We sell service equipment to independent restaurants from a catalogue and through dealers. They are short of floor staff and ask for a robot shaped like a waitress that carries food from the kitchen to the tables on one tray.

1. We expect to sell 300 a year. Parts, assembly and a share of the tooling should come to no more than US$2,600 each.
2. It carries 10 kg. The tray gives at least 400 x 280 mm of flat space, 800 to 1,000 mm above the floor, and lifts out without tools for washing.
3. It reads as a person: head with a face, arms holding the tray, 1,300 to 1,650 mm tall.
4. It is no wider than 650 mm and no longer than 750 mm, and turns on the spot within a circle of 1,100 mm.
5. It drives at 0.6 m/s or more, and rolls over floor strips 5 mm high at that pace. With a full tray it climbs a 1:12 ramp and holds on it, even where the floor is greasy.
6. It finds its way without tape or beacons, and notices legs, low objects and steps down.
7. With a full tray it must not fall over in an emergency stop, when its wheels hit a kerb, or when a guest presses on the tray's front edge with 100 N.
8. A stop control takes the drive away without relying on software. Staff can push the robot aside, also with a flat battery.
9. It runs 7 hours on a charge, at 24 V.
10. It weighs no more than 60 kg. Battery and fuses can be reached without taking the body off.
11. It works indoors in warm, humid rooms and is wiped with a wet cloth every day.
12. A guest on either side of the tray can tell it that the dishes have been taken.

## Design

**What a full tray does to a narrow robot**

The hard part is 10 kg held out in front of a short base. I allow 46 kg for the empty robot. Adding up the pieces brings it nearer 52 kg, so I size the drives for 62 kg, or 608 N. I estimate the loaded centre of mass at 51 mm ahead of the drive axle and 429 mm up.

A 1:12 ramp asks for 608/12 = 51 N. Accelerating at 0.5 m/s² adds 31 N and rolling about 12 N. That is 94 N, or 3.5 N m at each of two 150 mm wheels.

**Turning under the tray**

The tray begins 84 mm ahead of the body's axis, just clear of the waist, and ends at 424 mm. With the driven wheels on that axis, its rounded corners sweep √(225² + 406²) + 18 = 482 mm, a circle of 964 mm. Moving the axle 150 mm back would help balance, but the corners would then sweep 618 mm and break the 1,100 mm limit. The axle stays in the middle, with supports in front and behind.

At the back, two 50 mm castors do. In front, a castor would trail 23 mm back under the load and cut the balance margin from 114 to 91 mm. I use 60 mm omni wheels 165 mm ahead of the axle. They never swing, and they roll sideways in a turn.

The chassis is a 15 mm steel plate of about 13 kg. It is frame and ballast in one, with two windows cut in front so that its weight lies towards the back. An anti-tip foot reaches 219 mm forward, 12 mm above the floor, and meets a kerb higher than that before the nose wheels do.

**Keeping the driven tyres on the floor**

Six wheels on a rigid plate would leave the driven pair hanging over any dip. Each hub motor therefore rides on a trailing arm of 6 mm S355, with about 9.5 mm of travel each way at the wheel. Spring and motor weight put 116 N on each tyre.

The pivot is low, 30 mm up and 105 mm ahead of the wheel, so braking unloads the tyres by only 30/105 = 0.29 of its force. Both tyres then hold 0.7 x 232/1.2 = 135 N on a dry floor and 64 N at a friction of 0.3.

The bought hub motor gives 10.8 N m rated. The drivers limit it to 4.5 N m, a push of 120 N in all, which covers the 94 N needed and keeps a bump mild. Its spring brake gives 0.25 x 17 = 4.25 N m at the wheel, 113 N for the pair.

**A steel skeleton inside the figure**

The shells could carry the tray, but humid rooms rule that out. Nylon may grow 1.3 % in humid air, which is 11 mm over the skirt's height. The load goes through steel instead: a bent 20 x 20 x 1.5 tube in each arm, a shoulder bar, two mast tubes, four uprights and two decks on pillars.

Each arm carries half of 98 N payload and about 34 N of tray and touch boxes, at 258 mm: 17.0 N m. A guest's 100 N at the middle of the front edge brings it to 38 N m. At a corner the nearer arm takes 100 x 415/344 = 121 N, which makes 17.0 + 121 x 0.428 = 69 N m, or about 113 MPa in the tube against a yield of 355 MPa.

The skirt is fixed at its hem only. Slots in its four brackets give each M5 screw 4 mm either way, against 242 x 1.3 % = 3.1 mm of growth across the width. Front to back, 108 x 1.3 % = 1.4 mm meets only 0.8 mm of play, so hem and brackets must flex a little there. The torso slips over the skirt's neck with 3 mm of play and is clamped to the skeleton.

**Shells at 300 a year**

Injection moulding would give the best surface. But if the skirt's tool alone cost US$100,000, it would add about US$170 to each of the first 600 robots. Hand laminating needs no such tool, but takes hours per shell. Skirt, torso and head are rotomoulded in PA6 with 4 mm walls, then routed and painted. The process wants even walls and generous radii, which suits a figure. The arms are formed ABS halves, 2.4 mm thick, bonded round their cores.

The frame is laser-cut and bent sheet, sawn tube and turned bar, so it needs no dedicated moulds or dies. The small face bracket and speaker grille are printed in PA12.

**The tray and its touch boxes**

A stainless rim with three bars is screwed to the arm cores through spacers, so the screws clamp only metal. A sheet pan closes it below. The black ABS tray lies loose on rubber strips, covers the rim and lifts out. A touch switch sits in a milled aluminium box at each side.

**Seeing the room**

A lidar stands in a slot across the skirt, 150 mm above the floor, at leg height. It rests on three levelling screws on the chassis and passes the skirt through an 83 mm hole, so the shell can't tilt its beam. Each touch box has a sensor that looks down for steps and low objects. An ultrasonic sensor looks back, and a camera sits in the face. No sensor steers the robot round things at tray height, so counters and shelves there must be on the map. A guest who leans out from a chair is on no map, so each touch box has a second distance sensor, which looks ahead just outside the tray's side and stops the robot. The two views are 60 degrees wide and meet 257/tan 30° = 445 mm ahead of the boxes, which is 321 mm ahead of the tray. From 0.7 m/s and at 70 kg, the most it may weigh with a full tray, the robot stops in 0.7²/(2 x 64/70) = 0.27 m on a greasy floor. That leaves 0.05 m, or 0.07 s, for sensor and board to answer, which has to be measured. If they take longer, the speed must fall to 0.6 m/s, which stops it in 0.6²/(2 x 64/70) = 0.20 m and leaves them 0.2 s. Zones that meet the tray itself are switched off, and the view past both corners has to be tested.

**Power, stop and cables**

A bought pack of 24 V and 30 Ah holds 720 Wh. At a mean of 64 W, 7 hours take 448 Wh. That would be 93 % of a 20 Ah pack, which would fall short as it ages. The 42 cells, of size 21700 and 5 Ah, are seven in series and six abreast. They stand on 154 x 132 mm in a case that is 174 x 144 mm inside, and at 70 g each they make up 2.9 of the pack's 3.8 kg. The pack lies on the chassis, held by angles and straps.

The stop button has two contacts. One drops the drive relay. The other cuts the brake feed and the drivers' torque-off inputs. A release button, fed from ahead of both, opens the brakes for pushing.

One loom rises along an upright to six round sockets behind the screen, where the leads of head, stop button, speaker and touch boxes plug in. Motor leads pass up beside the pillars with slack for the arms' travel.

**Building and servicing it**

Wheels, forks and sprung drives go on the chassis first, then lidar, battery, decks and tower. The robot can be test-driven at that point, with its buttons plugged in loose. Skirt, torso with head, and the closed arms follow. The arm screws are reached through the screen's opening, and tray and scarf come last. One rear cover opens on battery and drives, another on fuses and relay.

**Check against the brief**

1. Cost: not costed, so the US$2,600 isn't shown to be met. Rotomoulded shells, a cut-and-bent frame and bought drives serve it, but parts, assembly and the share of tooling have to be priced at 300 a year before release.
2. Met: sized for 10 kg, about 460 x 315 mm flat, dishes at 903 mm, loose tray.
3. Met: 1,500 mm.
4. Met: 552 mm wide, 645 mm long, 964 mm turning circle.
5. Speed met: 0.7 m/s in service. Ramp: to be tested on a greasy floor at the final weight, which leaves the climb only 76 − 71 = 5 N to spare (see 10). At 62 kg it passes on paper at a friction of 0.3. Climbing takes 51 + 12 = 63 N, and drive presses the tyres down, so they grip 0.3 x 232/0.914 = 76 N. Holding nose-down takes 51 N of the 64 N. Only 13 N is then left for slowing down, so a downhill stop from 0.4 m/s takes about 0.4 m. Ramps are therefore marked on the map, and the computer lets it go down them at 0.2 m/s at most, which stops it in 0.2²/(2 x 13/62) = 0.1 m. Strips: to be tested. A 5 mm strip asks the loaded nose wheels for about 190 N, more than the 120 N push, so the robot crosses with a run-up and not from a standstill.
6. To be tested ahead. Steps down and low objects behind the robot: missed. The ultrasonic sensor looks slightly upward from 273 mm above the floor, and the floor sensors sit in the touch boxes, too far forward to see behind the body, so the back needs a floor sensor of its own, which isn't in the model yet.
7. Emergency stop: 113 x 0.429 = 48 N m against 608 x 0.114 = 69 N m, so it doesn't go over. The sprung tyres push up as well, so the castors lift and the body nods until those springs relax, which may spill soup. Kerb: to be tested; I estimate 6.9 J of pitching against a barrier of 10.6 J. Front edge: met. The castors lift at (69.3 − 38.3)/0.259 = 120 N, so nobody may lean on the tray. That is the price of the short base. Guests will lean on it all the same, and hot soup scalds, so safety under a leaning guest is missed: nose wheels, foot and hem must move forward under the tray, inside its turning circle. How far has to be worked out, until the castors stay down in a stop and under a leaning adult; skirt and plate grow heavier. The model below doesn't have the longer base yet, and that holds up its release.
8. Stop met. Pushing with a flat pack: to be tested.
9. To be tested. 7 hours take 448/720 = 62 % of a new pack, and 448/576 = 78 % of one that has aged to 80 % of its capacity. The drives stop at 23 V, before it is empty, so not all of the rest can be used.
10. Access met; weight to be checked once the longer base is drawn. So far it is 46 kg estimated, 52 kg by adding up pieces. That leaves 8 kg, which is the most that the longer base may add. With a full tray that makes 70 kg: on the greasy ramp climbing then takes 57 + 14 = 71 N of the 76 N, and a downhill stop from 0.2 m/s takes 0.2²/(2 x 7/70) = 0.2 m. Both rear covers open with the body on.
11. Missed so far. The rear covers have gaskets, but the lidar's hole is open, and so is the grille before the speaker's paper cone. The hole needs a raised lip and the speaker a waterproof cone before release; the model has neither.
12. Met: a touch box on each side.

design.py (build123d, millimetres) builds the pieces and their assembly, and ends with product, the parts list, where each made piece names the folder of its shop programs. Its other words: bodies: what moves as one, the first standing still; joins: how the copies of a body hold; joints: a tree, each at 0 in the pose drawn; flexible: thin and springy; stops: copies that meet at the end of a range; couples: gears, screws, belts and cables; rolls: how it runs on the floor; springs: their two ends; cables: drawn only; order: each copy with the way it comes from, and how far; show: about six seconds of the product at work; along: threaded on before the wire is fixed; prop: only held or worked on; in_place: wound, tied or threaded where it sits; carries: the load of its use; yearly: how many are made in a year; spec: the ratings, loads, sizes and flows of such a product; drives: what moves each axis; tools: tool points with their payload; unit: two parts of one bought reducer or screw. Part 1 of 4:

FILE: design.py
"""Waitress delivery robot with one tray. It faces -y; its left side is +x."""

import math
from bisect import bisect
from functools import cache
from itertools import accumulate

from build123d import *


SIDES = (1, -1)
BOTTOM = (Align.CENTER, Align.CENTER, Align.MIN)
TOP = (Align.CENTER, Align.CENTER, Align.MAX)
FLIP = Rot(180, 0, 0)
CLEAR = {3: 3.4, 4: 4.5, 5: 5.5, 6: 6.6, 8: 9}  # clearance holes
PITCH = {3: 0.5, 4: 0.7, 5: 0.8, 6: 1, 8: 1.25}
TAP_DRILL = {3: 2.5, 4: 3.3, 5: 4.2, 6: 5, 8: 6.8}
NUT_HOLE = {5: 7, 6: 9}  # holes for blind rivet nuts
NUT_HEAD = {5: 1, 6: 1.5}  # their heads' height
NUT_THREAD = {5: (-9, -14.5), 6: (-7.5, -14)}  # their threads, below the head
STRIP, PLATE, HEAVY, THICK, CHASSIS_T = 3, 4, 6, 8, 15  # steel stock
HARD_BEND = 1.5  # inside radius of a bend in S355, in thicknesses
CHAMFER, M8_DEPTH = 0.5, 18

# Skirt. Rows: height, half width, depth in front, depth behind, fullness in front and behind (2 is an ellipse)
WALL = 4
HEM_Z, SKIRT_TOP, EDGE_R = 24, 892, 8
SKIRT_TRIM = 882  # the neck is milled open here; it slides free in the torso, 3 clear all round and with room to grow 11
SKIRT_ROWS = [
    (HEM_Z + EDGE_R, 276, 221, 221, 3, 3), (62, 275, 221, 221, 3, 3), (130, 264, 219, 218, 3, 3), (250, 241, 209, 206, 2.9, 2.9),
    (400, 211, 188, 184, 2.8, 2.8), (550, 178, 155, 152, 2.7, 2.7), (700, 142, 117, 117, 2.6, 2.6), (800, 116, 92, 93, 2.5, 2.5),
    (830, 105, 83, 83, 2.5, 2.5), (856, 93, 72, 72, 2.5, 2.5), (SKIRT_TOP - EDGE_R, 93, 72, 72, 2.5, 2.5)]
SLOT_Z, SLOT_H, SLOT_Y, SLOT_R, SLOT_SWEEP, SLOT_DRAFT = 150, 47, -90, 14, 30, 1.5
HEM_OPENING, HEM_OPENING_R = ((253, 50), (206, 173), (160, 198), (120, 206), (70, 209)), 40  # one quarter of the opening underneath
HEM_X, HEM_Y, HEM_SLOT = 242, 108, 13  # the four hem screws, in slots for the skirt's growth
OPENING_REACH = 16
SKIRT_LEAN = 12
BELLY = Plane((0, -88, 790), x_dir=(1, 0, 0), z_dir=Vector(0, -1, 0).rotate(Axis.X, -SKIRT_LEAN))
HATCH = Plane((0, 159, 463), x_dir=(-1, 0, 0), z_dir=Vector(0, 1, 0).rotate(Axis.X, SKIRT_LEAN))
POWER = Plane((0, 136, 610), x_dir=(-1, 0, 0), z_dir=Vector(0, 1, 0).rotate(Axis.X, SKIRT_LEAN))
RELEASE = Plane((0, 119, 680), x_dir=(-1, 0, 0), z_dir=Vector(0, 1, 0).rotate(Axis.X, SKIRT_LEAN))  # the button that opens the brakes
DOOR = Plane((0, 199.5, 213), x_dir=(-1, 0, 0), z_dir=Vector(0, 1, 0).rotate(Axis.X, 6.5))
PANEL, PANEL_T, PANEL_SCREWS, HATCH_OPENING = (150, 190, 6), 3, (134, 172), (112, 148, 12)  # over fuses, breaker and relay
DOOR_SIZE, DOOR_SCREWS, DOOR_OPENING = (204, 260, 6), (186, 242), (164, 220, 12)  # over battery, boards and drives
COVER_MARGIN, GASKET_T, GASKET_W, GASKET_LAND = 3, 1.5, 4, 1  # the covers stop on the rivet nuts' heads, which squeezes the foam by a third
COVER_SLOT, SCREEN_SLIP = (10, 6), 3  # slots that point at the middle of cover and screen let the nylon behind them grow 1.3 %
CHARGE = DOOR.offset(NUT_HEAD[5] + PANEL_T)
SONAR_UP, SONAR_HOLE, SONAR_DEPTH = 60, 18.2, 24  # the rear sensor, in the door above the socket
SPOT_D, POWER_HOLE, POWER_DEPTH, CHARGE_HOLE, CHARGE_DEPTH = 36, 19.2, 30, 16.2, 18  # seats of the 19 mm buttons and the 16 mm socket
GRILLE_D, GRILLE_T, GRILLE_HOLE, GRILLE_PITCH = 88, 9, 3, 5
SPEAKER_HOLE, SPEAKER_SCREWS, SPEAKER_FLANGE, PILOT = 60, 53, 2, 2.3  # for a 66 mm speaker
LIDAR_Y, LIDAR_D, LIDAR_BASE, LIDAR_H, LIDAR_SCREWS, LIDAR_LEAD = -166, 76, 15, 41, 40, 16
LIDAR_HOLE, LIDAR_STANDOFF, LIDAR_TURN = 83, 12, Rot(0, 0, 45)  # the lidar stands on the chassis, and rises through the slot's floor without touching it
LEVEL_SCREWS, LEVEL_L, LEVEL_NUT, LEVEL_EDGE = ((44, -24), (-44, -24), (0, 48)), 60, 5.2, 10  # three screws level its beam
LIDAR_AT = Pos(0, LIDAR_Y, SLOT_Z) * LIDAR_TURN
LIDAR_PLATE_Z = SLOT_Z - LIDAR_STANDOFF - STRIP

# Torso
WAIST_Z, WAIST_SCREW_Z, SHOULDER_X, NECK_TOP, NECK_D, NECK_R = 864, 898, 134, 1250, 96, 6
WAIST = (100, 79, 79, 2.5, 2.5)
WAIST_STANDOFF, WAIST_HOLE = 10, 6.5  # three flanged screws clamp the torso's wall to standoffs above the skirt's neck
TORSO_ROWS = [
    (WAIST_Z - 4, *WAIST), (890, *WAIST), (908, *WAIST), (930, 103, 84, 77, 2.6, 2.6), (955, 113, 98, 75, 2.7, 2.8), (995, 131, 128, 74, 2.7, 3),
    (1040, 136, 146, 74, 2.6, 3.4), (1075, 138, 140, 74, 2.5, 3.4), (1120, 141, 112, 73, 2.4, 3.1), (1155, 145, 81, 67, 2.2, 2.6),
    (1174, 143, 63, 59, 2, 2.1), (1184, 131, 57, 55, 2, 2), (1194, 98, 53, 52, 2, 2), (1205, 63, 51, 50, 2, 2), (1222, 49, 48, 48, 2, 2),
    (NECK_TOP - NECK_R, NECK_D / 2, NECK_D / 2, NECK_D / 2, 2, 2)]
SCREEN = Plane((0, 79, 1078), x_dir=(-1, 0, 0), z_dir=(0, 1, 0))
SCREEN_SIZE, SCREEN_PAD, SCREEN_OPENING, SCREEN_SCREWS = (196, 146, 14), (208, 156, 24), (160, 116, 12), (176, 124)
SCREEN_GLASS, SCREEN_BACK, SCREEN_SEAT = (162, 122, 2), 12, 5.5
SCREEN_SOCKET = Pos(0, -33, -SCREEN_BACK) * FLIP
STOP = Plane((0, 79, 944), x_dir=(-1, 0, 0), z_dir=(0, 1, 0))
STOP_PAD, STOP_HOLE, STOP_DEPTH = 62, 22.3, 47  # seat of a 22 mm stop button
NECK_HOLE, NECK_SCREWS_R, NECK_RING_D = 40, 30, 78
ARMHOLE, ARMHOLE_Y, ARMHOLE_PLAY = (100, 80), -4, 0.6  # a disc on each arm's core steadies the torso, and lets it grow upward
SCARF, SCARF_W, SCARF_T, KNOT_Z, KNOT_R, KNOT_END = (1164, 1212, 1266), 128, 4, 1236, 11, 50

# Arms. Rows: a chord across the side view (y, z to y, z), half width outward and inward
ARM_X, ARM_WALL, ARM_FULLNESS, ARM_GAP = 172, 2.4, 2.2, 1  # each arm is two formed halves on its own core, with a seam at the shoulder
ARM_ROWS = [
    (-4, 1182.5, 2, 1182.5, 3, 3), (-14, 1181, 12, 1181, 11, 48), (-26, 1175, 24, 1175, 19, 60), (-42, 1156, 39, 1156, 30, 66),
    (-50, 1130, 45, 1130, 36, 66), (-53, 1095, 46, 1095, 39, 64), (-51, 1040, 45, 1040, 39, 50), (-48, 995, 43, 995, 38, 38),
    (-44, 950, 41, 945, 38, 35), (-43, 908, 39, 880, 37, 34), (-47, 890, 29, 832, 37, 34), (-59, 881, -14, 814, 36, 33),
    (-100, 878, -95, 816, 34, 31), (-200, 877, -200, 828, 30, 26), (-245, 877, -245, 832, 35, 29), (-295, 877, -295, 833, 42, 34),
    (-322, 875, -322, 837, 36, 29), (-339, 867, -339, 845, 21, 17), (-345, 858, -345, 853, 4, 4)]
TUBE, TUBE_WALL, TUBE_R = 20, 1.5, 2  # square tube of cores, uprights and mast
CORE_BEND, CORE_TOP, CORE_Y, CORE_START, CORE_END = 60, 1104, 4, 10, -305
CORE_FLANGE, CORE_BOLTS, CORE_BOLT_ROWS = (70, 56, 4), (22, 68), 38
FORMER_T, FORMER_SLOT, FORMER_FULLNESS, UPPER_FORMER_Z, WRIST_FORMER_Y = 8, TUBE + 0.3, 2.25, 985, -205  # two plates on each core locate and carry the halves
UPPER_FORMER, WRIST_FORMER = (35.3, 34, -48.1, 35.8), (27.4, 23.3, -20, 22.9)  # outward, inward, and both ends along the seam, from the core's axis
SPACER_D, SPACER_H, SPACER_NOTCH, BOX_LEAD, DRAIN_D, DRAIN_AT = 12, 20, 18, 11, 6, (-40, 811)

# Head, about the middle of its ball
HEAD_R, EAR_R, EAR_X, EAR_BLEND, HEAD_FLAT, NECK_BLEND = 122, 46, 104, 36, 128, 12
EAR_CAP_R, EAR_CAP_X, EAR_CAP_BACK, EAR_RIM_R, EAR_STEP_R = 52, 99, 109, 8, 5  # each ear's dome ends in a rounded rim, a step above the blend
HEAD_Z = NECK_TOP + HEAD_FLAT
VISOR_W, VISOR_CORNER_W, VISOR_H, VISOR_BOW, VISOR_Z, VISOR_CORNER_R, VISOR_T = 202, 178, 128, 4, -5, 20, 2.3
VISOR_R, VISOR_GAP, GLUE_LINE = HEAD_R - VISOR_T, 1, 0.15
FACE_OPENING, FACE_OPENING_Z = (128, 108, 12), -2
EYE_X, EYE_Z, EYE_D, CAMERA_D, SENSOR_Z, SENSOR_D = 42, -8, 22, 9, 42, 8
LENS_FLANGE, LENS_T, LENS_PLAY = 25, 4.5, 0.1
EYE_PLATE_Y, EYE_PLATE_T, EYE_BOSS, EYE_BOARD, EYE_SCREWS = -92, 3, 3, (112, 40), (40, 28)
EYE_TUBE, EYE_TUBE_WALL, EYE_LAMP_X, BARREL_L, CAMERA_LEAD = 32, 2, 41, 20, 8
EYE_PLUGS = {"loom": (-34, -13), "sensor": (34, 13)}  # on the back of the eye board
BOARD_T, BOARD_HOLE, BOARD_R, EYE_BOARD_R = 1.6, 3.2, 3, 4

# Tray
TRAY_W, TRAY_D, TRAY_R, TRAY_Y = 486, 340, 18, -254
PAN_Z, PAN_T, RIM_H, RIM_T = 880, 3, 27, 1.5
BAR_W, BAR_H, BAR_WALL, BAR_YS, BAR_ACCESS = 25, 15, 1.5, (-170, -290), 12  # three bars run from front to back, the outer two over the arms
PAD, PAD_T = (20, 330, 3), 1  # a rubber strip on each bar shuts its holes and keeps the tray from sliding
TRAY_WALL, TRAY_LIP, TRAY_EDGE, TRAY_DRAFT, TRAY_PLAY = 2.7, 6, 6, 25, 1.2  # it lies loose on the strips, covers the rim, and lifts out for washing
TRAY_H = RIM_H - BAR_H - PAD_T + TRAY_LIP
RIB_COLUMNS, RIB_ROWS, RIB_PITCH, RIB_L, RIB_W, RIB_H = 19, 10, (23, 32), 20, 8, 1.5  # short cross ribs; every other column is set off by half a row
BOX, BOX_T, BOX_Y, BOX_Z, BOX_WALL, BOX_FLOOR, BOX_SCREWS = 86, 20, -257, 849, 4, 6, 56
BOX_GLASS, BOX_GLASS_T, TOUCH_DEPTH, BOX_TAB, BOX_TAB_HOLE, BOX_TAB_SCREWS, BOX_LEAD_Z = 82, 2, 7, 30, 18, 28, 6
FLOOR_SENSOR_Z, FLOOR_SENSOR_L, SOCKET_ROOM = 11, 12, 14  # in each box's underside and back
FLOOR_SENSOR = Pos(0, -BOX / 2, FLOOR_SENSOR_Z) * Rot(90, 0, 0)
TRAY_SENSORS = [Pos(-s * BOX / 2, BOX_LEAD_Z, FLOOR_SENSOR_Z) * Rot(0, -s * 90, 0) for s in SIDES]  # in the front of each box, looking ahead past the tray
BOX_X, SHELF_W = TRAY_W / 2 + STRIP, 50
RIM_Z = PAN_Z + PAN_T
TRAY_FACE = RIM_Z + BAR_H + PAD_T + TRAY_WALL + RIB_H
PLATTER, DISH_T, BOWL_X = (316, 140, 16), 4, -112
CORE_Z = RIM_Z - SPACER_H - NUT_HEAD[6] - TUBE / 2

# Chassis and drives
WHEEL_D, TREAD, TRACK, GEARING = 150, 55, 390, 17
MOTOR_FOOT, MOTOR_BOLTS, MOTOR_BOLT_IN = 86, 35, 44  # the hub motor's bracket: above the axle, between its holes, in from the tread's middle
CASTOR_H, CASTOR_D, CASTOR_TRAIL, CASTOR_SCREWS, CASTOR_X, CASTOR_Y = 70, 50, 23, 48, 142, 145
NOSE_Y, NOSE_D, NOSE_W, NOSE_HOLE = -165, 60, 30, 8.2  # omni wheels in the front corners: they never swing back under the load as a castor does
ROLLER_D, ROLLER_L, ROLLER_ROW, ROLLER_PIN, ROLLERS = 13, 24, 7, 3, 4
FOOT_W, FOOT_Z, FOOT_BACK, FOOT_WEB, FOOT_TOE, FOOT_SCREWS = 80, 12, -168, -200, -219, (28, -180)  # the anti-tip foot meets a kerb before the nose wheels do, and the floor before the robot is past balance
WINDOWS, WINDOW_R = ((-71, (160, 74)), (-148, (190, 40))), 16  # the plate is open in front and solid behind, which sets its weight against the tray's
CHASSIS_GAP, BAY_X, BAY_W, ARM_NOTCH = 4, 112, 168, (52, 119, 4)
CHASSIS_TOP = CASTOR_H + CHASSIS_T
SWING_X, SWING_W, SWING_BACK, SWING = TRACK / 2 - MOTOR_BOLT_IN, 44, 30, 5.2
KNEE_Z, KNEE_SLOPE = 130, 30
SWING_Z = WHEEL_D / 2 + MOTOR_FOOT
PIVOT_Y, PIVOT_Z = -105, 30  # the arms trail from low pivots, so that drive and brake change a tyre's load by only 0.29 of their force
PIN_D, PIN_PLAY, PIN_PRESS, PIN_HEAD, PIN_END = 12, 0.04, 0.05, (16, 3), 4
NUT_PLATE = (24, 60, 3)
CLIP_GROOVE, CLIP_SLOT = 11.5, 1.1  # DIN 471, 12 mm
SLEEVE_D, SLEEVE_BORE, SLEEVE_L, BUSH_L, BUSH_FLANGE = 24, 14, 47.2, 12, 20
FORK_GAP, FORK_BACK, FORK_NOSE, FORK_SCREWS, FORK_SCREWS_Y = 50, -ARM_NOTCH[1], 14, (18, 40), -149
FORK_W = FORK_GAP + 2 * PLATE
CLIP_AT, PIN_L = FORK_W + 0.6, FORK_W + PIN_END
GUIDE_Z, GUIDE_D, GUIDE_L, GUIDE_FLANGE, GUIDE_SEAT, GUIDE_STUD = 108, 18, 40, (28, 4), (21, 12), 16
ROD_D, ROD_L, ROD_HOLE, ROD_WASHER = 10, 40, 14, 2
BUFFER_D, BUFFER_BORE, BUFFER_T = 20, 9.8, 8
GUIDE_Y = PIVOT_Y - (ROD_L - ROD_WASHER) / 2 - GUIDE_L
SPRING_D, SPRING_WIRE, SPRING_COILS, SPRING_FREE = 28, 3, 7, 67  # 113 N, which with the motor's weight puts 116 N on a tyre
SPRING_L = PIVOT_Y - HEAVY / 2 - GUIDE_Y - GUIDE_FLANGE[1]
SPRING_BRACKET, SPRING_BRACKET_SCREWS = (26, 60, 38), (17, 42)
HEM_BRACKET_W, HEM_BRACKET_END, HEM_BRACKET_WEB, HEM_BRACKET_SCREWS = 30, 182, 214, ((194, 7), (194, -7))

# Battery, decks and tower
BATTERY, BATTERY_Y, BATTERY_PLAY, BATTERY_HANDLE = (150, 180, 85), 88, 1.5, (100, 16, 60)
BATTERY_PLUGS = {"plus": (-56, 74), "minus": (-38, 74), "charge": (40, 74)}
MAT_T, STRAP_W, STRAP_T, STRAP_PITCH, STRAP_SLOT = 6, 25, 1.2, 90, (15, 30, 2)
BATTERY_TOP = CHASSIS_TOP + MAT_T + BATTERY[2]
ANGLE_LEG, ANGLE_W, ANGLE_SCREW, ANGLE_X = 26, 24, 17, 40
PILLAR_AF, PILLAR_L, PILLAR_STUD, PILLAR_THREAD, PILLAR_X, PILLAR_YS, STUD_RELIEF = 13, 145, 26, 23, 102, (-66, 110), (6.2, 2.5)
DECK_Z = CHASSIS_TOP + PILLAR_L
TOP_DECK_Z = DECK_Z + PLATE + PILLAR_L
DECK_FRONT, DECK_BACK, DECK_W, DECK_R, DECK_WINGS, DECK_WINDOW = -80, 138, 236, 14, (380, 132), (136, 72)
DRIVER, DRIVER_X, DRIVER_Y, DRIVER_SCREWS, FLANGE_T = (76, 94, 34), 150, -14, 106, 3
DRIVER_PLUGS = {"plus": (-6, 36), "minus": (6, 36), "motor": (-20, 36), "bus": (0, -36)}
COMPUTER, COMPUTER_Y, COMPUTER_SCREWS = (150, 100, 45), -22, (162, 80)
COMPUTER_PLUGS = {"speaker": (-62, 40), "screen": (-42, 40), "camera": (42, 40), "board": (20, 36), "lidar": (62, 40)}
BOARD, BOARD_Y, BOARD_SCREWS, STANDOFF_H = (140, 84), 92, (130, 74), 8
BOARD_PLUGS = {"right box": (-52, -35), "stop": (-35, -35), "eyes": (-16, -35), "computer": (20, -35), "left box": (52, -35),
               "right driver": (-64, -17), "left driver": (64, -17), "right brake": (-64, 2), "left brake": (64, 2), "relay": (64, 20),
               "supply": (-54, 34), "buttons": (-37, 35), "door": (46, 35)}
SIDE_GROMMET, SIDE_GROMMET_X, SIDE_GROMMET_Y, LOOM_GROMMET, LOOM_Y = 25, 88, 92, 40, 7
LANE_R, BUNDLE_R, TIE_W, TIE_T, LOOM_TIES, LEAD_TIES = 5.5, 9, 4.8, 1.3, (520, 720), (262, 370)
RAIL_Y, RAIL_L, RAIL_SCREWS, RAIL_H = 97, 146, 120, 7.5
MINUS_X, CONTROL_FUSE_X, FUSE_X, BREAKER_X, RELAY_X, SENSE_FUSE_X, PLUS_X = -66, -50, -32, -6, 21.5, 48.5, 65
RELAY_POLE, MODULE_SHOULDER, MODULE_WELL, BLOCK_WELLS = 11, 44, 32, (-32, -19, -6, 6, 19, 32)
BOND = (MINUS_X, 0)  # the frame's one tie to battery minus; its seat and those of the tower screws are masked
RING_SLEEVE = (6.7, 8.3, 21.8)  # the ring terminal's sleeve: diameter, start and end
RING_END = Pos(0, RING_SLEEVE[2], 3.5) * Rot(-90, 0, 0)
PLUG, PLUG_GRIP, PLUG_PRESS = (8, 7, 7), 10, 0.06
UPRIGHT_X, UPRIGHT_YS, VENT_D = 45, (-TUBE - THICK, 40), 8
WAIST_PLATE_Z, WAIST_PLATE, LUG_W, LUG_TOP = 848, (120, 96, 8), 20, WAIST_SCREW_Z + 10
LUG_X, LUG_Y = WAIST[0] - WALL - WAIST_STANDOFF, WAIST[2] - WALL - WAIST_STANDOFF
UPRIGHT_L = WAIST_PLATE_Z - TOP_DECK_Z - PLATE
SHOULDER_BAR = (2 * (CORE_START + CORE_FLANGE[0]), *CORE_FLANGE[1:])
MAST_L = CORE_TOP + TUBE - WAIST_PLATE_Z - PLATE
SOCKET_PLATE, SOCKET_PLATE_Z, SOCKET_PITCH = (110, 32, 3), 1000, 18
MAST_LEADS = ("right box", "stop", "camera", "eyes", "speaker", "left box")
M8_HOLE, M8_FACE, M8_TAIL, M8_PLUG_L, M8_PLUG_IN = 10.2, 8, 10, 32, 6.5  # M8 circular connectors, IEC 61076-2-104
M12_HOLE, M12_FACE, M12_TAIL, M12_PLUG_L, M12_PLUG_IN = 16.2, 10, 13, 55, 8.5  # M12 circular connector, IEC 61076-2-101
DOOR_SOCKET, BUTTON_SOCKET, SOCKET_TAB = (-20, 152), (40, 152), 26  # on tabs of the decks, just inside the battery door and the service panel

# Places that more than one piece shares
PILLARS = [(s * PILLAR_X, y) for y in PILLAR_YS for s in SIDES]
GROMMETS = [(s * SIDE_GROMMET_X, SIDE_GROMMET_Y) for s in SIDES]
UPRIGHTS = [(s * UPRIGHT_X, y) for y in UPRIGHT_YS for s in SIDES]
LOOM_BUNDLE = (UPRIGHT_X - TUBE / 2 - BUNDLE_R, UPRIGHT_YS[1])
CASTORS = [(s * CASTOR_X, CASTOR_Y) for s in SIDES]
NOSES = [(s * SWING_X, NOSE_Y) for s in SIDES]
HEM_CORNERS = [Rot(0, 0, turn) * Pos(0, s * HEM_Y) for turn in (0, 180) for s in SIDES]
BATTERY_ANGLES = [Pos(s * BATTERY[0] / 2, BATTERY_Y) * Rot(0, 0, 90 - s * 90) for s in SIDES]
BATTERY_ANGLES += [Pos(s * ANGLE_X, BATTERY_Y + t * BATTERY[1] / 2) * Rot(0, 0, t * 90) for t in (-1, 1) for s in SIDES]
STRAP_YS = [BATTERY_Y + t * STRAP_PITCH / 2 for t in (-1, 1)]
MAST_SOCKET_XS = {name: (k - (len(MAST_LEADS) - 1) / 2) * SOCKET_PITCH for k, name in enumerate(MAST_LEADS)}
WAIST_SCREWS = [Plane((x, y, WAIST_SCREW_Z), z_dir=(x, y, 0)) for x, y in ((WAIST[0], 0), (-WAIST[0], 0), (0, WAIST[2]))]
EYES = [Plane((0, 0, 0), z_dir=(s * EYE_X, -math.sqrt(HEAD_R**2 - EYE_X**2 - EYE_Z**2), EYE_Z)) for s in SIDES]
FACE = Plane((0, EYE_PLATE_Y, 0), x_dir=(1, 0, 0), z_dir=(0, -1, 0))
GUIDES = [(s * SWING_X, GUIDE_Y) for s in SIDES]
CASTOR_BOLTS = [(x + p.position.X, y + p.position.Y) for x, y in CASTORS for p in GridLocations(CASTOR_SCREWS, CASTOR_SCREWS, 2, 2)]
FOOT_BOLTS = [(s * FOOT_SCREWS[0], FOOT_SCREWS[1]) for s in SIDES]
LEVEL_BOLTS = [(x, LIDAR_Y + y) for x, y in LEVEL_SCREWS]
BRACKET_BOLTS = [tuple((corner * Pos(x, y)).position)[:2] for corner in HEM_CORNERS for x, y in HEM_BRACKET_SCREWS]
FORK_BOLTS = [(s * SWING_X + p.position.X, FORK_SCREWS_Y + p.position.Y) for s in SIDES for p in GridLocations(*FORK_SCREWS, 2, 2)]
SPRING_BOLTS = [(x + t * SPRING_BRACKET_SCREWS[1] / 2, y + SPRING_BRACKET_SCREWS[0]) for x, y in GUIDES for t in SIDES]
BATTERY_BOLTS = [tuple((place * Pos(ANGLE_SCREW, 0)).position)[:2] for place in BATTERY_ANGLES]
CHASSIS_TAPS = CASTOR_BOLTS + FOOT_BOLTS + LEVEL_BOLTS + BRACKET_BOLTS + FORK_BOLTS + SPRING_BOLTS + BATTERY_BOLTS
UNIT_BOLTS = [(s * DRIVER_X, DRIVER_Y + t * DRIVER_SCREWS / 2) for s in SIDES for t in SIDES]
UNIT_BOLTS += [(s * COMPUTER_SCREWS[0] / 2, COMPUTER_Y + t * COMPUTER_SCREWS[1] / 2) for s in SIDES for t in SIDES]
BOARD_POSTS = [(s * BOARD_SCREWS[0] / 2, BOARD_Y + t * BOARD_SCREWS[1] / 2) for s in (-1, 0, 1) for t in SIDES]
RAIL_BOLTS = [(s * RAIL_SCREWS / 2, RAIL_Y) for s in SIDES]
BAR_XS = (ARM_X, -ARM_X, 0)
TRAY_SCREWS = [(s * ARM_X, y) for s in SIDES for y in BAR_YS]
TAB_SCREWS = [(s * (BOX_X - BOX_TAB_HOLE), BOX_Y + t * BOX_TAB_SCREWS / 2) for s in SIDES for t in SIDES]
CORE_SCREWS = [(s * x, t * CORE_BOLT_ROWS / 2) for s in SIDES for x in CORE_BOLTS for t in SIDES]
HEM_BRACKET_Z = HEM_Z - NUT_HEAD[5] - PLATE
SWING_RISE, KNEE_RISE = SWING_Z + HEAVY / 2 - PIVOT_Z, KNEE_Z - PIVOT_Z

# Mid-thickness lines of the bent strips, as (x, z)
HEM_BRACKET_LINE = [(HEM_BRACKET_END, CASTOR_H - PLATE / 2), (HEM_BRACKET_WEB, CASTOR_H - PLATE / 2),
                    (HEM_BRACKET_WEB, HEM_BRACKET_Z + PLATE / 2), (HEM_X + 12, HEM_BRACKET_Z + PLATE / 2)]
SWING_LINE = [(SWING_BACK - PIVOT_Y, SWING_RISE), ((SWING_RISE - KNEE_RISE) / math.tan(math.radians(KNEE_SLOPE)), SWING_RISE), (0, KNEE_RISE), (0, SLEEVE_D / 2)]
FOOT_LINE = [(FOOT_BACK, CASTOR_H - PLATE / 2), (FOOT_WEB, CASTOR_H - PLATE / 2), (FOOT_WEB, FOOT_Z + PLATE / 2), (FOOT_TOE, FOOT_Z + PLATE / 2)]
FORK_LINE = [(s * (FORK_GAP + PLATE) / 2, z) for s in SIDES for z in (PIVOT_Z - FORK_NOSE, CASTOR_H - PLATE / 2)[::s]]
SPRING_BRACKET_LINE = [(SPRING_BRACKET[0], PLATE / 2), (-PLATE / 2, PLATE / 2), (-PLATE / 2, SPRING_BRACKET[2])]
ANGLE_LINE = [(ANGLE_LEG, STRIP / 2), (BATTERY_PLAY + STRIP / 2, STRIP / 2), (BATTERY_PLAY + STRIP / 2, ANGLE_LEG)]
BOX_BRACKET_LINE = [(-BOX_TAB, PAN_Z - BOX_Z - STRIP / 2), (-STRIP / 2, PAN_Z - BOX_Z - STRIP / 2), (-STRIP / 2, 2 - BOX / 2)]


# ---------------------------------------------------------------- sculpted bodies

def eased(rows, step):
    """Rows at even steps, on curves that pass through the given ones and never overshoot them."""
    gaps = [math.dist(a, b) for a, b in zip(rows, rows[1:])]
    run = [0, *accumulate(gaps)]
    rates = [[(v - u) / h for u, v in zip(a, b)] for a, b, h in zip(rows, rows[1:], gaps)]
    slopes = [rates[0], *([2 * p * q / (p + q) if p * q > 0 else 0 for p, q in zip(a, b)] for a, b in zip(rates, rates[1:])), rates[-1]]
    out, count = [], round(run[-1] / step)
    for s in (run[-1] * i / count for i in range(count)):
        k = bisect(run, s) - 1
        t, h = (s - run[k]) / gaps[k], gaps[k]
        out.append([(1 + 2 * t) * (1 - t) ** 2 * a + t * (1 - t) ** 2 * h * p + t * t * (3 - 2 * t) * b + t * t * (t - 1) * h * q
                    for a, b, p, q in zip(rows[k], rows[k + 1], slopes[k], slopes[k + 1])])
    return out + [rows[-1]]


def closed(rows, low, high):
    """The rows with a rounded edge of radius low under the first and of radius high over the last."""
    def edge(row, r):
        turns = [math.radians(t) for t in (25, 50, 70)]
        return [(row[0] + r * math.sin(t) / math.sin(turns[-1]), *(size - abs(r) * (1 - math.cos(t)) for size in row[1:4]), *row[4:]) for t in turns]
    return edge(rows[0], -low)[::-1] + rows + edge(rows[-1], high)


def oval(count, front, back):
    """Points of a unit superellipse, from the middle of its back."""
    for t in (2 * math.pi * k / count for k in range(count)):
        n = back if math.cos(t) > 0 else front
        r = (abs(math.sin(t)) ** n + abs(math.cos(t)) ** n) ** (-1 / n)
        yield r * math.sin(t), r * math.cos(t)


def level_ring(z, half, front, back, full_front, full_back):
    return [Vector(-half * u, (back if v > 0 else front) * v, z) for u, v in oval(64, full_front, full_back)]


def limb_ring(y0, z0, y1, z1, half):
    a, b = Vector(0, y0, z0), Vector(0, y1, z1)
    return [(a + b) / 2 + (b - a) * (u / 2) - Vector(half * v, 0, 0) for u, v in oval(32, ARM_FULLNESS, ARM_FULLNESS)]


def skin(rings, wall=0):
    """A smooth solid through rings of points; with a wall, the room inside it."""
    if wall:
        last, inside = len(rings) - 1, []
        for i, ring in enumerate(rings):
            before, after = rings[max(i - 1, 0)], rings[min(i + 1, last)]
            along = [(q - p).normalized() + (p - o).normalized() if 0 < i < last else q - o for o, p, q in zip(before, ring, after)]
            inside.append([p - (ring[(k + 1) % len(ring)] - ring[k - 1]).cross(along[k]).normalized() * wall for k, p in enumerate(ring)])
        for i, way in ((0, 1), (last, -1)):
            a, b, c = rings[i][:3]
            axis = (b - a).cross(c - b).normalized() * way
            inside[i] = [p + axis * (wall - (p - a).dot(axis)) for p in inside[i]]
        rings = inside
    face = Face.make_surface_from_array_of_points([ring + ring[:1] for ring in rings], tol=0.12, min_deg=3)
    return Solid(Shell([face, *(Face(Wire([edge])) for edge in face.edges() if edge.is_closed)]))


def dish(plane, size, wall):
    """A flat seat with 45 degree sides, sunk into a shell; size is a diameter or (width, height, corner)."""
    grown = wall * math.tan(math.pi / 8)
    with BuildPart() as part:
        with BuildSketch(plane.offset(-wall)):
            if isinstance(size, tuple):
                RectangleRounded(size[0] + 2 * grown, size[1] + 2 * grown, size[2] + grown)
            else:
                Circle(size / 2 + grown)
        extrude(amount=25, taper=-45)
    return part.part


def grid(across, up):
    """The four corners of a screw pattern."""
    return [Pos(s * across / 2, t * up / 2) for t in SIDES for s in SIDES]


def border(across, up):
    """The corners of a screw pattern and the middles of its sides."""
    return [p for p in GridLocations(across / 2, up / 2, 3, 3).local_locations if p.position.length > 1]


def radial(places):
    """The places, each turned so that its x points away from the middle."""
    return [p * Rot(0, 0, math.degrees(math.atan2(p.position.Y, p.position.X))) for p in places]


def hem_outline(inset=0):
    """The skirt's lower opening, which clears wheels and castors."""
    half = [*HEM_OPENING, *[(-x, y) for x, y in HEM_OPENING[::-1]]]
    with BuildSketch() as sketch:
        Polygon(*half, *[(-x, -y) for x, y in half], align=None)
        fillet(sketch.vertices(), HEM_OPENING_R)
        if inset:
            offset(amount=-inset)
    return sketch.sketch


def visor_outline(grown=0):
    """The visor from the front: bowed a little above and below, and more at the sides."""
    x, corner, z = VISOR_W / 2 + grown, VISOR_CORNER_W / 2 + grown, VISOR_H / 2 - VISOR_BOW + grown
    with BuildSketch() as sketch:
        with BuildLine():
            for s in SIDES:
                ThreePointArc((s * corner, VISOR_Z - s * z), (s * x, VISOR_Z), (s * corner, VISOR_Z + s * z))
                ThreePointArc((s * corner, VISOR_Z + s * z), (0, VISOR_Z + s * (z + VISOR_BOW)), (-s * corner, VISOR_Z + s * z))
        make_face()
        fillet(sketch.vertices(), VISOR_CORNER_R + grown)
    return sketch.sketch


@cache
def skirt_body(wall=0):
    """The skirt as it leaves the mould, or the room inside it."""
    rows = [row for k, row in enumerate(eased(SKIRT_ROWS, 8)) if k % 3 == 0 or not SLOT_Z / 2 < row[0] < BELLY.origin.Z]
    hem = EDGE_R + wall / 4  # powder gathers in the hem's corner
    with BuildPart() as slot:
        with BuildSketch(Plane.YZ):
            rise = 200 * math.tan(math.radians(SLOT_DRAFT))
            Polygon((SLOT_Y + wall, SLOT_Z - wall), (SLOT_Y + wall, SLOT_Z + SLOT_H + wall),
                    (SLOT_Y - 200, SLOT_Z + SLOT_H + rise + wall), (SLOT_Y - 200, SLOT_Z - wall), align=None)
        extrude(amount=300, both=True)
        for corner, radius in ((0, SLOT_SWEEP), (-1, SLOT_R)):  # the floor sweeps up into the back wall
            fillet(slot.edges().filter_by(Axis.X).group_by(Axis.Y)[-1].sort_by(Axis.Z)[corner], radius + wall)
    with BuildPart() as part:
        add(skin([level_ring(*row) for row in closed([(HEM_Z + hem, *rows[0][1:]), *rows[1:]], hem, EDGE_R)], wall))
        add(slot.part, mode=Mode.SUBTRACT)
        lips = [e for e in part.faces().sort_by(SortBy.AREA)[-1].edges() if abs(e.center().Z - SLOT_Z - SLOT_H / 2) < SLOT_H]
        fillet(lips, EDGE_R - wall)
        seats = [(plane, (w + 2 * COVER_MARGIN, h + 2 * COVER_MARGIN, r + COVER_MARGIN)) for plane, (w, h, r) in ((HATCH, PANEL), (DOOR, DOOR_SIZE))]
        for plane, size in ((BELLY, GRILLE_D + 2), *seats, (POWER, SPOT_D), (RELEASE, SPOT_D)):
            add(dish(plane, size, wall), mode=Mode.SUBTRACT)
    return part.part


@cache
def torso_body(wall=0):
    """The torso as it leaves the mould, or the room inside it."""
    with BuildPart() as pad:
        with BuildSketch(SCREEN.offset(-wall)):
            RectangleRounded(SCREEN_PAD[0] - 1.6 * wall, SCREEN_PAD[1] - 1.6 * wall, SCREEN_PAD[2] - 0.8 * wall)
        extrude(amount=-38, taper=-12)
        fillet(pad.faces().sort_by(Axis.Y)[-1].edges(), NECK_R - wall)
    with BuildPart() as part:
        add(skin([level_ring(*row) for row in closed(eased(TORSO_ROWS, 7), EDGE_R, NECK_R)], wall))
        add(pad.part)
        with BuildSketch(STOP.offset(-wall)):
            Circle(STOP_PAD / 2 - wall * math.tan(math.pi / 8))
        extrude(amount=-12, taper=-45)
    return part.part


@cache
def head_body(wall=0):
    """The head as it leaves the mould, or the room inside it."""
    with BuildPart() as bed:
        Sphere(VISOR_R - GLUE_LINE, rotation=(0, 0, 90))
        extrude(Plane.XZ * visor_outline(VISOR_GAP), amount=HEAD_R, mode=Mode.INTERSECT)
    with BuildPart() as recess:
        thicken(bed.faces().filter_by(GeomType.SPHERE), 3 * VISOR_T)
        if wall:
            offset(amount=wall)
    with BuildSketch() as caps:
        with Locations((EAR_CAP_X, 0), (-EAR_CAP_X, 0)):
            Circle(EAR_CAP_R - wall)
        Rectangle(2 * (EAR_CAP_BACK + wall), 2 * HEAD_R, mode=Mode.SUBTRACT)
        fillet([v for v in caps.vertices() if abs(v.Y) > 1], EAR_RIM_R - wall)
    with BuildPart() as part:
        with BuildSketch() as profile:
            Circle(HEAD_R - wall)
            with Locations((EAR_X, 0), (-EAR_X, 0)):
                Circle(EAR_R - wall)
            fillet([v for v in profile.vertices() if abs(v.Y) > 1], EAR_BLEND + wall)
            smooth = [*profile.vertices(), *caps.vertices()]
            add(caps.sketch)
            fillet([v for v in profile.vertices() if min(v.distance_to(other) for other in smooth) > 0.1], EAR_STEP_R + wall)
            split(bisect_by=Plane.XZ, keep=Keep.BOTTOM)
        revolve(axis=Axis.X)
        with Locations((0, 0, wall - HEAD_FLAT)):  # the ball blends into the neck, whose joint lies under the scarf
            Cylinder(NECK_D / 2 - wall, HEAD_FLAT / 2, align=BOTTOM)
        fillet([e for e in part.edges(Select.NEW) if e.center().Z > wall + 1 - HEAD_FLAT], NECK_BLEND + wall)
        fillet(part.edges().group_by(Axis.Z)[0], NECK_R - wall)
        add(recess.part, mode=Mode.SUBTRACT)
    return part.part


@cache
def arm_body(inward, wall=0):
    """The arm about its parting plane, as wide as its outer or its inner half."""
    return skin([limb_ring(*row[:4], row[4 + inward]) for row in eased(ARM_ROWS, 7)], wall)


@cache
def tray_body(wall=0):
    """The tray's outside, or the room in it; z = 0 is its underside."""
    lean, over = math.radians(TRAY_DRAFT), 2 * wall
    grown = (TRAY_LIP + over) * math.tan(lean) - RIM_T - TRAY_PLAY - wall / math.cos(lean)
    with BuildPart() as part:
        with BuildSketch(Plane.XY.offset(TRAY_H + over)):
            RectangleRounded(TRAY_W + 2 * grown, TRAY_D + 2 * grown, TRAY_R + grown)
        extrude(amount=wall - TRAY_H - over, taper=TRAY_DRAFT)
        fillet(part.edges().group_by(Axis.Z)[0], TRAY_EDGE - wall)
        with BuildSketch(Plane.XY.offset(wall)):
            for k in (0, 1):
                with GridLocations(2 * RIB_PITCH[0], RIB_PITCH[1], RIB_COLUMNS // 2 + k, RIB_ROWS - k):
                    SlotOverall(RIB_L + wall / 2, RIB_W + wall / 2)
        extrude(amount=RIB_H, taper=60, mode=Mode.SUBTRACT)
    return part.part


# ---------------------------------------------------------------- shells

def make_skirt():
    with BuildPart() as part:
        add(skirt_body())
        add(skirt_body(WALL), mode=Mode.SUBTRACT)
        extrude(Plane.XY.offset(HEM_Z - 1) * hem_outline(), amount=WALL + 4, mode=Mode.SUBTRACT)
        split(bisect_by=Plane.XY.offset(SKIRT_TRIM), keep=Keep.BOTTOM)
        for seat, size in ((HATCH, HATCH_OPENING), (DOOR, DOOR_OPENING)):
            with BuildSketch(Plane(seat.origin, x_dir=(1, 0, 0), z_dir=HATCH.z_dir)):
                RectangleRounded(*size)
            extrude(amount=OPENING_REACH, both=True, mode=Mode.SUBTRACT)
        for place, d in skirt_holes():
            with Locations(place * Pos(0, 0, 2)):
                Cylinder(d / 2, WALL + 6, align=TOP, mode=Mode.SUBTRACT)
    return part.part


def skirt_holes():
    """Each drilled hole of the skirt: its mouth, with z pointing at the drill, and its diameter."""
    floor = LIDAR_AT * Pos(0, 0, -WALL) * Rot(180, 0, 0)
    holes = [(BELLY.location, SPEAKER_HOLE), (POWER.location, POWER_HOLE), (RELEASE.location, POWER_HOLE), (floor, LIDAR_HOLE)]
    holes += [(BELLY.location * p, CLEAR[3]) for p in grid(SPEAKER_SCREWS, SPEAKER_SCREWS)]
    holes += [(seat.location * p, NUT_HOLE[5]) for seat, screws in ((HATCH, PANEL_SCREWS), (DOOR, DOOR_SCREWS)) for p in border(*screws)]
    return holes + [(corner * Pos(HEM_X, 0, HEM_Z) * Rot(180, 0, 0), NUT_HOLE[5]) for corner in HEM_CORNERS]


def neck_screws():
    return [Rot(0, 0, 90 + 120 * k) * Pos(NECK_SCREWS_R, 0) for k in range(3)]


def torso_holes():
    holes = [(STOP.location, STOP_HOLE), (Pos(0, 0, NECK_TOP), NECK_HOLE)]
    holes += [(SCREEN.location * p, NUT_HOLE[5]) for p in grid(*SCREEN_SCREWS)]
    holes += [(Pos(0, 0, NECK_TOP) * p, CLEAR[5]) for p in neck_screws()]
    return holes + [(plane.location, WAIST_HOLE) for plane in WAIST_SCREWS]


def make_torso():
    with BuildPart() as part:
        add(torso_body())
        add(torso_body(WALL), mode=Mode.SUBTRACT)
        with Locations((0, 0, WAIST_Z)):  # open at the waist, and faced flat for the arms
            Box(2 * SHOULDER_X, 400, 500, align=BOTTOM, mode=Mode.INTERSECT)
        with BuildSketch(SCREEN.offset(1)):
            RectangleRounded(*SCREEN_OPENING)
        extrude(amount=-WALL - 2, mode=Mode.SUBTRACT)
        with BuildSketch(*(Plane((s * SHOULDER_X, ARMHOLE_Y, CORE_TOP), x_dir=(0, 0, 1), z_dir=(s, 0, 0)) for s in SIDES)):
            SlotOverall(*ARMHOLE)
        extrude(amount=-2 * WALL, mode=Mode.SUBTRACT)
        for place, d in torso_holes():
            with Locations(place * Pos(0, 0, 2)):
                Cylinder(d / 2, WALL + 6, align=TOP, mode=Mode.SUBTRACT)
    return part.part


def head_holes():
    flat = Pos(0, 0, -HEAD_FLAT)
    return [(flat * Rot(180, 0, 0), NECK_HOLE)] + [(flat * p * Rot(180, 0, 0), CLEAR[5]) for p in neck_screws()]


def make_head():
    with BuildPart() as part:
        add(head_body())
        add(head_body(WALL), mode=Mode.SUBTRACT)
        with BuildSketch(Plane.XZ):
            with Locations((0, FACE_OPENING_Z)):
                RectangleRounded(*FACE_OPENING)
        extrude(amount=HEAD_R + 10, mode=Mode.SUBTRACT)
        for place, d in head_holes():
            with Locations(place * Pos(0, 0, 2)):
                Cylinder(d / 2, WALL + 6, align=TOP, mode=Mode.SUBTRACT)
    return part.part


def arm_holes(inward):
    """Notches for the tray's spacers, a drain under the elbow and, in the outer half, the way out for the side box's plug."""
    holes = [(Pos(0, y, PAN_Z), SPACER_NOTCH) for y in BAR_YS] + [(Pos(0, *DRAIN_AT) * Rot(180, 0, 0), DRAIN_D)]
    return holes + [(Plane((40, BOX_Y, BOX_Z + BOX_LEAD_Z), z_dir=(1, 0, 0)).location, BOX_LEAD)] * (not inward)


@cache
def arm_half(inward):
    """One half of an arm, on the +x side of its parting plane; the inner half ends flat before the torso."""
    with BuildPart() as part:
        add(arm_body(inward))
        with Locations((GLUE_LINE / 2, -150, 1000)):
            Box(ARM_X - SHOULDER_X - ARM_GAP - GLUE_LINE / 2 if inward else 60, 500, 500, align=(Align.MIN, Align.CENTER, Align.CENTER), mode=Mode.INTERSECT)
        add(arm_body(inward, ARM_WALL), mode=Mode.SUBTRACT)
        for place, d in arm_holes(inward):
            with Locations(place):
                Cylinder(d / 2, 14, align=TOP, mode=Mode.SUBTRACT)
    return part.part


def make_left_arm_outer():
    return arm_half(False)


def make_right_arm_outer():
    return mirror(arm_half(False), Plane.YZ)


def make_left_arm_inner():
    return mirror(arm_half(True), Plane.YZ)


def make_right_arm_inner():
    return arm_half(True)


def former(outward, inward, low, high):
    """Fills the arm's section about the core; x points outward, where the slot opens and the side box's lead lies."""
    points = [((outward if u > 0 else inward) * u, (high + low) / 2 + (high - low) / 2 * v) for u, v in oval(16, FORMER_FULLNESS, FORMER_FULLNESS)]
    with BuildPart() as part:
        with BuildSketch():
            with BuildLine():
                for k in range(0, len(points), 2):
                    ThreePointArc(points[k], points[k + 1], points[(k + 2) % len(points)])
            make_face()
            with Locations((-FORMER_SLOT / 2, 0)):
                Rectangle(2 * outward, FORMER_SLOT, align=(Align.MIN, Align.CENTER), mode=Mode.SUBTRACT)
        extrude(amount=FORMER_T)
    return part.part


def make_upper_former():
    return former(*UPPER_FORMER)


def make_wrist_former():
    return former(*WRIST_FORMER)


def make_shoulder_disc():
    """Straddles the core from below, and lies in the torso's armhole; x runs backward and y up."""
    reach = SHOULDER_X - ARM_X + CORE_BEND
    drop = math.ceil(CORE_BEND - math.sqrt((CORE_BEND - TUBE / 2) ** 2 - reach**2))
    with BuildPart() as part:
        with BuildSketch():
            Circle((ARMHOLE[1] - ARMHOLE_PLAY) / 2)
            with Locations((CORE_Y - ARMHOLE_Y, -drop)):
                Rectangle(FORMER_SLOT, ARMHOLE[1], align=(Align.CENTER, Align.MIN), mode=Mode.SUBTRACT)
        extrude(amount=FORMER_T)
    return part.part


def visor_holes():
    holes = [(eye.offset(HEAD_R + 3).location, EYE_D) for eye in EYES]
    return holes + [(Plane.XZ.offset(math.sqrt(HEAD_R**2 - z**2) + 3).location * Pos(0, z), d) for z, d in ((EYE_Z, CAMERA_D), (SENSOR_Z, SENSOR_D))]


def make_visor():
    with BuildPart() as part:
        Sphere(VISOR_R + VISOR_T, rotation=(0, 0, 90))
        Sphere(VISOR_R, rotation=(0, 0, 90), mode=Mode.SUBTRACT)
        extrude(Plane.XZ * visor_outline(), amount=HEAD_R + 10, mode=Mode.INTERSECT)
        for place, d in visor_holes():
            with Locations(place):
                Cylinder(d / 2, 10, align=TOP, mode=Mode.SUBTRACT)
    return part.part


# ---------------------------------------------------------------- face, speaker and panel

def make_eye_lens():
    """Opal plug, domed like the visor; z runs out from the middle of the head's ball."""
    front = VISOR_R + VISOR_T
    seat, r = math.sqrt(VISOR_R**2 - (LENS_FLANGE / 2) ** 2), (EYE_D - LENS_PLAY) / 2
    with BuildPart() as part:
        with BuildSketch(Plane.XZ):
            with BuildLine():
                rim = (r, math.sqrt(front**2 - r**2) - front)
                Polyline((0, 0), (0, -LENS_T), (LENS_FLANGE / 2, -LENS_T), (LENS_FLANGE / 2, seat - front), (r, seat - front), rim)
                RadiusArc(rim, (0, 0), -front)
            make_face()
        revolve(axis=Axis.Z)
    return part.part


def make_eye_bracket():
    """Back plate with a light tube for each eye and a holder for camera and sensor, all ending on the visor."""
    barrels = (((0, EYE_Z), CAMERA_D), ((0, SENSOR_Z), SENSOR_D))
    lamps = [(s * EYE_LAMP_X, EYE_Z) for s in SIDES]
    screws = [Pos(0, EYE_Z) * p for p in grid(*EYE_SCREWS)]
    with BuildPart() as part:
        with BuildSketch(FACE):
            with Locations((0, EYE_Z)):
                RectangleRounded(2 * EYE_LAMP_X + EYE_TUBE + 2, EYE_BOARD[1], 8)
            with Locations((0, (EYE_Z + SENSOR_Z) / 2)):
                SlotCenterToCenter(SENSOR_Z - EYE_Z, CAMERA_D + 8, rotation=90)
        extrude(amount=EYE_PLATE_T)
        with BuildSketch(FACE):
            for at, d in [(at, EYE_TUBE) for at in lamps] + [(at, d + 2 * EYE_TUBE_WALL + 1) for at, d in barrels]:
                with Locations(at):
                    Circle(d / 2)
        extrude(amount=HEAD_R)
        with BuildSketch(FACE):
            with Locations(screws):
                Circle(3.5)
        extrude(amount=-EYE_BOSS)
        with BuildSketch(FACE):
            with Locations(screws):
                Circle(3.5)
        extrude(amount=2 * EYE_PLATE_T)
        with BuildSketch(FACE):
            for at, d in [(at, EYE_TUBE - 2 * EYE_TUBE_WALL) for at in lamps] + list(barrels):
                with Locations(at):
                    Circle(d / 2)
            with Locations(screws):
                Circle(PILOT / 2)
        extrude(amount=HEAD_R, both=True, mode=Mode.SUBTRACT)
        Sphere(VISOR_R - GLUE_LINE, rotation=(0, 0, 90), mode=Mode.INTERSECT)
    return part.part

def make_eye_board():
    with BuildPart() as part:
        with BuildSketch():
            RectangleRounded(*EYE_BOARD, EYE_BOARD_R)
            with Locations((0, -EYE_BOARD[1] / 2)):  # the camera's lead slips in from the edge
                SlotCenterToCenter(EYE_BOARD[1], CAMERA_LEAD, rotation=90, mode=Mode.SUBTRACT)
            with Locations(grid(*EYE_SCREWS)):
                Circle(BOARD_HOLE / 2, mode=Mode.SUBTRACT)
        extrude(amount=BOARD_T)
    return part.part


def make_neck_ring():
    """Its three screws stand out of the head as studs, and find the torso's holes."""
    with BuildPart() as part:
        with BuildSketch():
            Circle(NECK_RING_D / 2)
            Circle(NECK_HOLE / 2, mode=Mode.SUBTRACT)
            with Locations(neck_screws()):
                Circle(5 / 2, mode=Mode.SUBTRACT)
        extrude(amount=HEAVY)
    return part.part


def make_speaker_grille():
    field = SPEAKER_HOLE / 2
    with BuildPart() as part:
        Cylinder(GRILLE_D / 2, GRILLE_T, align=BOTTOM)
        fillet(part.edges().group_by(Axis.Z)[-1], 5)
        with Locations((0, 0, GRILLE_T)):  # the perforated field lies back from the ring
            Cone(field, field + 3, 3, align=TOP, mode=Mode.SUBTRACT)
        Cylinder(field, GRILLE_T - 5, align=BOTTOM, mode=Mode.SUBTRACT)
        with BuildSketch():
            Circle(GRILLE_HOLE / 2)
            for ring in range(1, int(field / GRILLE_PITCH)):
                with PolarLocations(ring * GRILLE_PITCH, 6 * ring):
                    Circle(GRILLE_HOLE / 2)
        extrude(amount=GRILLE_T, mode=Mode.SUBTRACT)
        with Locations(grid(SPEAKER_SCREWS, SPEAKER_SCREWS)):
            Cylinder(PILOT / 2, GRILLE_T - 1.4, align=BOTTOM, mode=Mode.SUBTRACT)
    return part.part


def cover(size, screws):
    with BuildPart() as part:
        with BuildSketch():
            RectangleRounded(*size)
            with Locations(radial(border(*screws))):
                SlotOverall(*COVER_SLOT, mode=Mode.SUBTRACT)
        extrude(amount=PANEL_T)
    return part.part


def make_service_panel():
    return cover(PANEL, PANEL_SCREWS)


def make_battery_door():
    with BuildPart() as part:
        add(cover(DOOR_SIZE, DOOR_SCREWS))
        Hole(CHARGE_HOLE / 2)
        with Locations((0, SONAR_UP)):
            Hole(SONAR_HOLE / 2)
    return part.part


def gasket(width, height, corner):
    """A foam frame round an opening of that size, inside the cover's screws."""
    with BuildPart() as part:
        with BuildSketch():
            for grown, mode in ((GASKET_LAND + GASKET_W, Mode.ADD), (GASKET_LAND, Mode.SUBTRACT)):
                RectangleRounded(width + 2 * grown, height + 2 * grown, corner + grown, mode=mode)
        extrude(amount=GASKET_T)
    return part.part


def make_panel_gasket():
    return gasket(*HATCH_OPENING)


def make_door_gasket():
    return gasket(*DOOR_OPENING)


def make_lidar_plate():
    """Each corner is clamped between the head of a levelling screw and a nut."""
    with BuildPart() as part:
        with BuildSketch():
            Polygon(*LEVEL_SCREWS[::-1], align=None)
            offset(amount=LEVEL_EDGE)
            Circle(LIDAR_LEAD / 2, mode=Mode.SUBTRACT)
            with Locations([LIDAR_TURN * p for p in grid(LIDAR_SCREWS, LIDAR_SCREWS)]):
                Circle(CLEAR[3] / 2, mode=Mode.SUBTRACT)
            with Locations(*LEVEL_SCREWS):
                Circle(CLEAR[6] / 2, mode=Mode.SUBTRACT)
        extrude(amount=STRIP)
    return part.part


# ---------------------------------------------------------------- tray

def strip(line, width, thickness, radius):
    """A flat strip, bent along a line in x and z with that inside radius."""
    with BuildPart() as part:
        with BuildLine(Plane.XZ) as path:
            FilletPolyline(*line, radius=radius + thickness / 2)
        with BuildSketch(Plane(path.line @ 0, x_dir=(0, 1, 0), z_dir=path.line % 0)):
            Rectangle(width, thickness)
        sweep()
    return part.part


def make_tray():
    with BuildPart() as part:
        add(tray_body())
        add(tray_body(TRAY_WALL), mode=Mode.SUBTRACT)
    return part.part


def make_tray_rim():
    """One strip, closed by a ground butt weld in the middle of the back."""
    with BuildPart() as part:
        with BuildSketch():
            RectangleRounded(TRAY_W, TRAY_D, TRAY_R)
            RectangleRounded(TRAY_W - 2 * RIM_T, TRAY_D - 2 * RIM_T, TRAY_R - RIM_T, mode=Mode.SUBTRACT)
        extrude(amount=RIM_H)
    return part.part


def make_tray_bar():
    with BuildPart() as part:
        with BuildSketch(Plane.XZ):
            RectangleRounded(BAR_W, BAR_H, TUBE_R)
            RectangleRounded(BAR_W - 2 * BAR_WALL, BAR_H - 2 * BAR_WALL, TUBE_R - BAR_WALL, mode=Mode.SUBTRACT)
        extrude(amount=TRAY_D / 2 - RIM_T, both=True)
        with Locations([(0, y - TRAY_Y) for y in BAR_YS]):
            Cylinder(CLEAR[6] / 2, BAR_H, mode=Mode.SUBTRACT)
            Cylinder(BAR_ACCESS / 2, BAR_H, align=BOTTOM, mode=Mode.SUBTRACT)
    return part.part


def make_bar_strip():
    with BuildPart() as part:
        with BuildSketch():
            RectangleRounded(*PAD)
        extrude(amount=PAD_T)
    return part.part


def make_box_shelf():
    """Bridges from an outer bar to the rim, and carries a side box; x = 0 is the line of its M4 holes."""
    with BuildPart() as part:
        with BuildSketch():
            with Locations((TRAY_W / 2 - RIM_T - BOX_X + BOX_TAB_HOLE, 0)):
                Rectangle(TRAY_W / 2 - RIM_T - ARM_X - BAR_W / 2, SHELF_W, align=(Align.MAX, Align.CENTER))
            with GridLocations(0, BOX_TAB_SCREWS, 1, 2):
                Circle(4 / 2, mode=Mode.SUBTRACT)
        extrude(amount=STRIP)
    return part.part


def make_tray_pan():
    with BuildPart() as part:
        with BuildSketch():
            RectangleRounded(TRAY_W, TRAY_D, TRAY_R)
            with Locations([(x, y - TRAY_Y) for x, y in TRAY_SCREWS]):  # the spacers pass through, so that the screws clamp metal only
                Circle(SPACER_D / 2 + 1, mode=Mode.SUBTRACT)
            with Locations([(x, y - TRAY_Y) for x, y in TAB_SCREWS]):
                Circle(CLEAR[4] / 2, mode=Mode.SUBTRACT)
        extrude(amount=PAN_T)
    return part.part


def side_box(tray_sensor):
    """z = 0 is the face on the bracket; y is up."""
    with BuildPart() as part:
        with BuildSketch():
            RectangleRounded(BOX, BOX, 4)
        extrude(amount=BOX_T)
        for size, corner, depth in ((BOX_GLASS + 0.3, 3, BOX_GLASS_T), (BOX - 2 * BOX_WALL - 2, 6, BOX_T - BOX_FLOOR)):
            with BuildSketch(Plane.XY.offset(BOX_T)):
                RectangleRounded(size, size, corner)
            extrude(amount=-depth, mode=Mode.SUBTRACT)
        with GridLocations(BOX_SCREWS, 0, 2, 1):
            Hole(4 / 2)
        with Locations((0, BOX_LEAD_Z)):
            Hole(SOCKET_ROOM / 2)
        with Locations(FLOOR_SENSOR, tray_sensor):
            Cylinder(SENSOR_D / 2, 2 * BOX_WALL, align=TOP, mode=Mode.SUBTRACT)
    return part.part


def make_left_side_box():
    return side_box(TRAY_SENSORS[0])


def make_right_side_box():
    return side_box(TRAY_SENSORS[1])


def make_box_bracket():
    with BuildPart() as part:
        add(strip(BOX_BRACKET_LINE, BOX - 4, STRIP, STRIP))
        with Locations(Plane.YZ):
            with GridLocations(BOX_SCREWS, 0, 2, 1):
                Cylinder(CLEAR[4] / 2, 3 * STRIP, mode=Mode.SUBTRACT)
            with Locations((0, BOX_LEAD_Z)):
                Cylinder(M8_HOLE / 2, 3 * STRIP, mode=Mode.SUBTRACT)
        with Locations([(-BOX_TAB_HOLE, s * BOX_TAB_SCREWS / 2, PAN_Z - BOX_Z) for s in SIDES]):
            Cylinder(CLEAR[4] / 2, 3 * STRIP, mode=Mode.SUBTRACT)
    return part.part


# ---------------------------------------------------------------- chassis and suspension

def make_chassis_plate():
    with BuildPart() as part:
        with BuildSketch() as plate:
            add(hem_outline(CHASSIS_GAP))
            with GridLocations(2 * BAY_X + 200, 0, 2, 1):
                RectangleRounded(200, BAY_W, 8, mode=Mode.SUBTRACT)
            with GridLocations(2 * SWING_X, 0, 2, 1):
                RectangleRounded(*ARM_NOTCH, align=(Align.CENTER, Align.MAX), mode=Mode.SUBTRACT)
            fillet([v for v in plate.vertices() if abs(abs(v.Y) - BAY_W / 2) < 0.01 and abs(v.X) > BAY_X + 10], 4)
            for y, size in WINDOWS:
                with Locations((0, y)):
                    RectangleRounded(*size, WINDOW_R, mode=Mode.SUBTRACT)
            with Locations(CHASSIS_TAPS):
                Circle(6 / 2, mode=Mode.SUBTRACT)
            with Locations(PILLARS):
                Circle(CLEAR[8] / 2, mode=Mode.SUBTRACT)
            with Locations([(s * (BATTERY[0] + STRAP_SLOT[0]) / 2, y) for s in SIDES for y in STRAP_YS]):
                RectangleRounded(*STRAP_SLOT, mode=Mode.SUBTRACT)
        extrude(amount=CHASSIS_T)
    return part.part


def make_skirt_bracket():
    with BuildPart() as part:
        add(strip(HEM_BRACKET_LINE, HEM_BRACKET_W, PLATE, HARD_BEND * PLATE))
        with Locations([(x, y, CASTOR_H) for x, y in HEM_BRACKET_SCREWS]):
            Hole(CLEAR[6] / 2)
        with BuildSketch(Pos(HEM_X, 0)):
            SlotOverall(HEM_SLOT, CLEAR[6])
        extrude(amount=HEM_Z, mode=Mode.SUBTRACT)
    return part.part


def make_anti_tip_foot():
    """x runs backward from the drive axle; the toe lies under the hem."""
    with BuildPart() as part:
        add(strip(FOOT_LINE, FOOT_W, PLATE, HARD_BEND * PLATE))
        fillet(part.edges().filter_by(Axis.Z).group_by(Axis.X)[0], 8)
        with Locations([(y, x, CASTOR_H) for x, y in FOOT_BOLTS]):
            Hole(CLEAR[6] / 2)
    return part.part
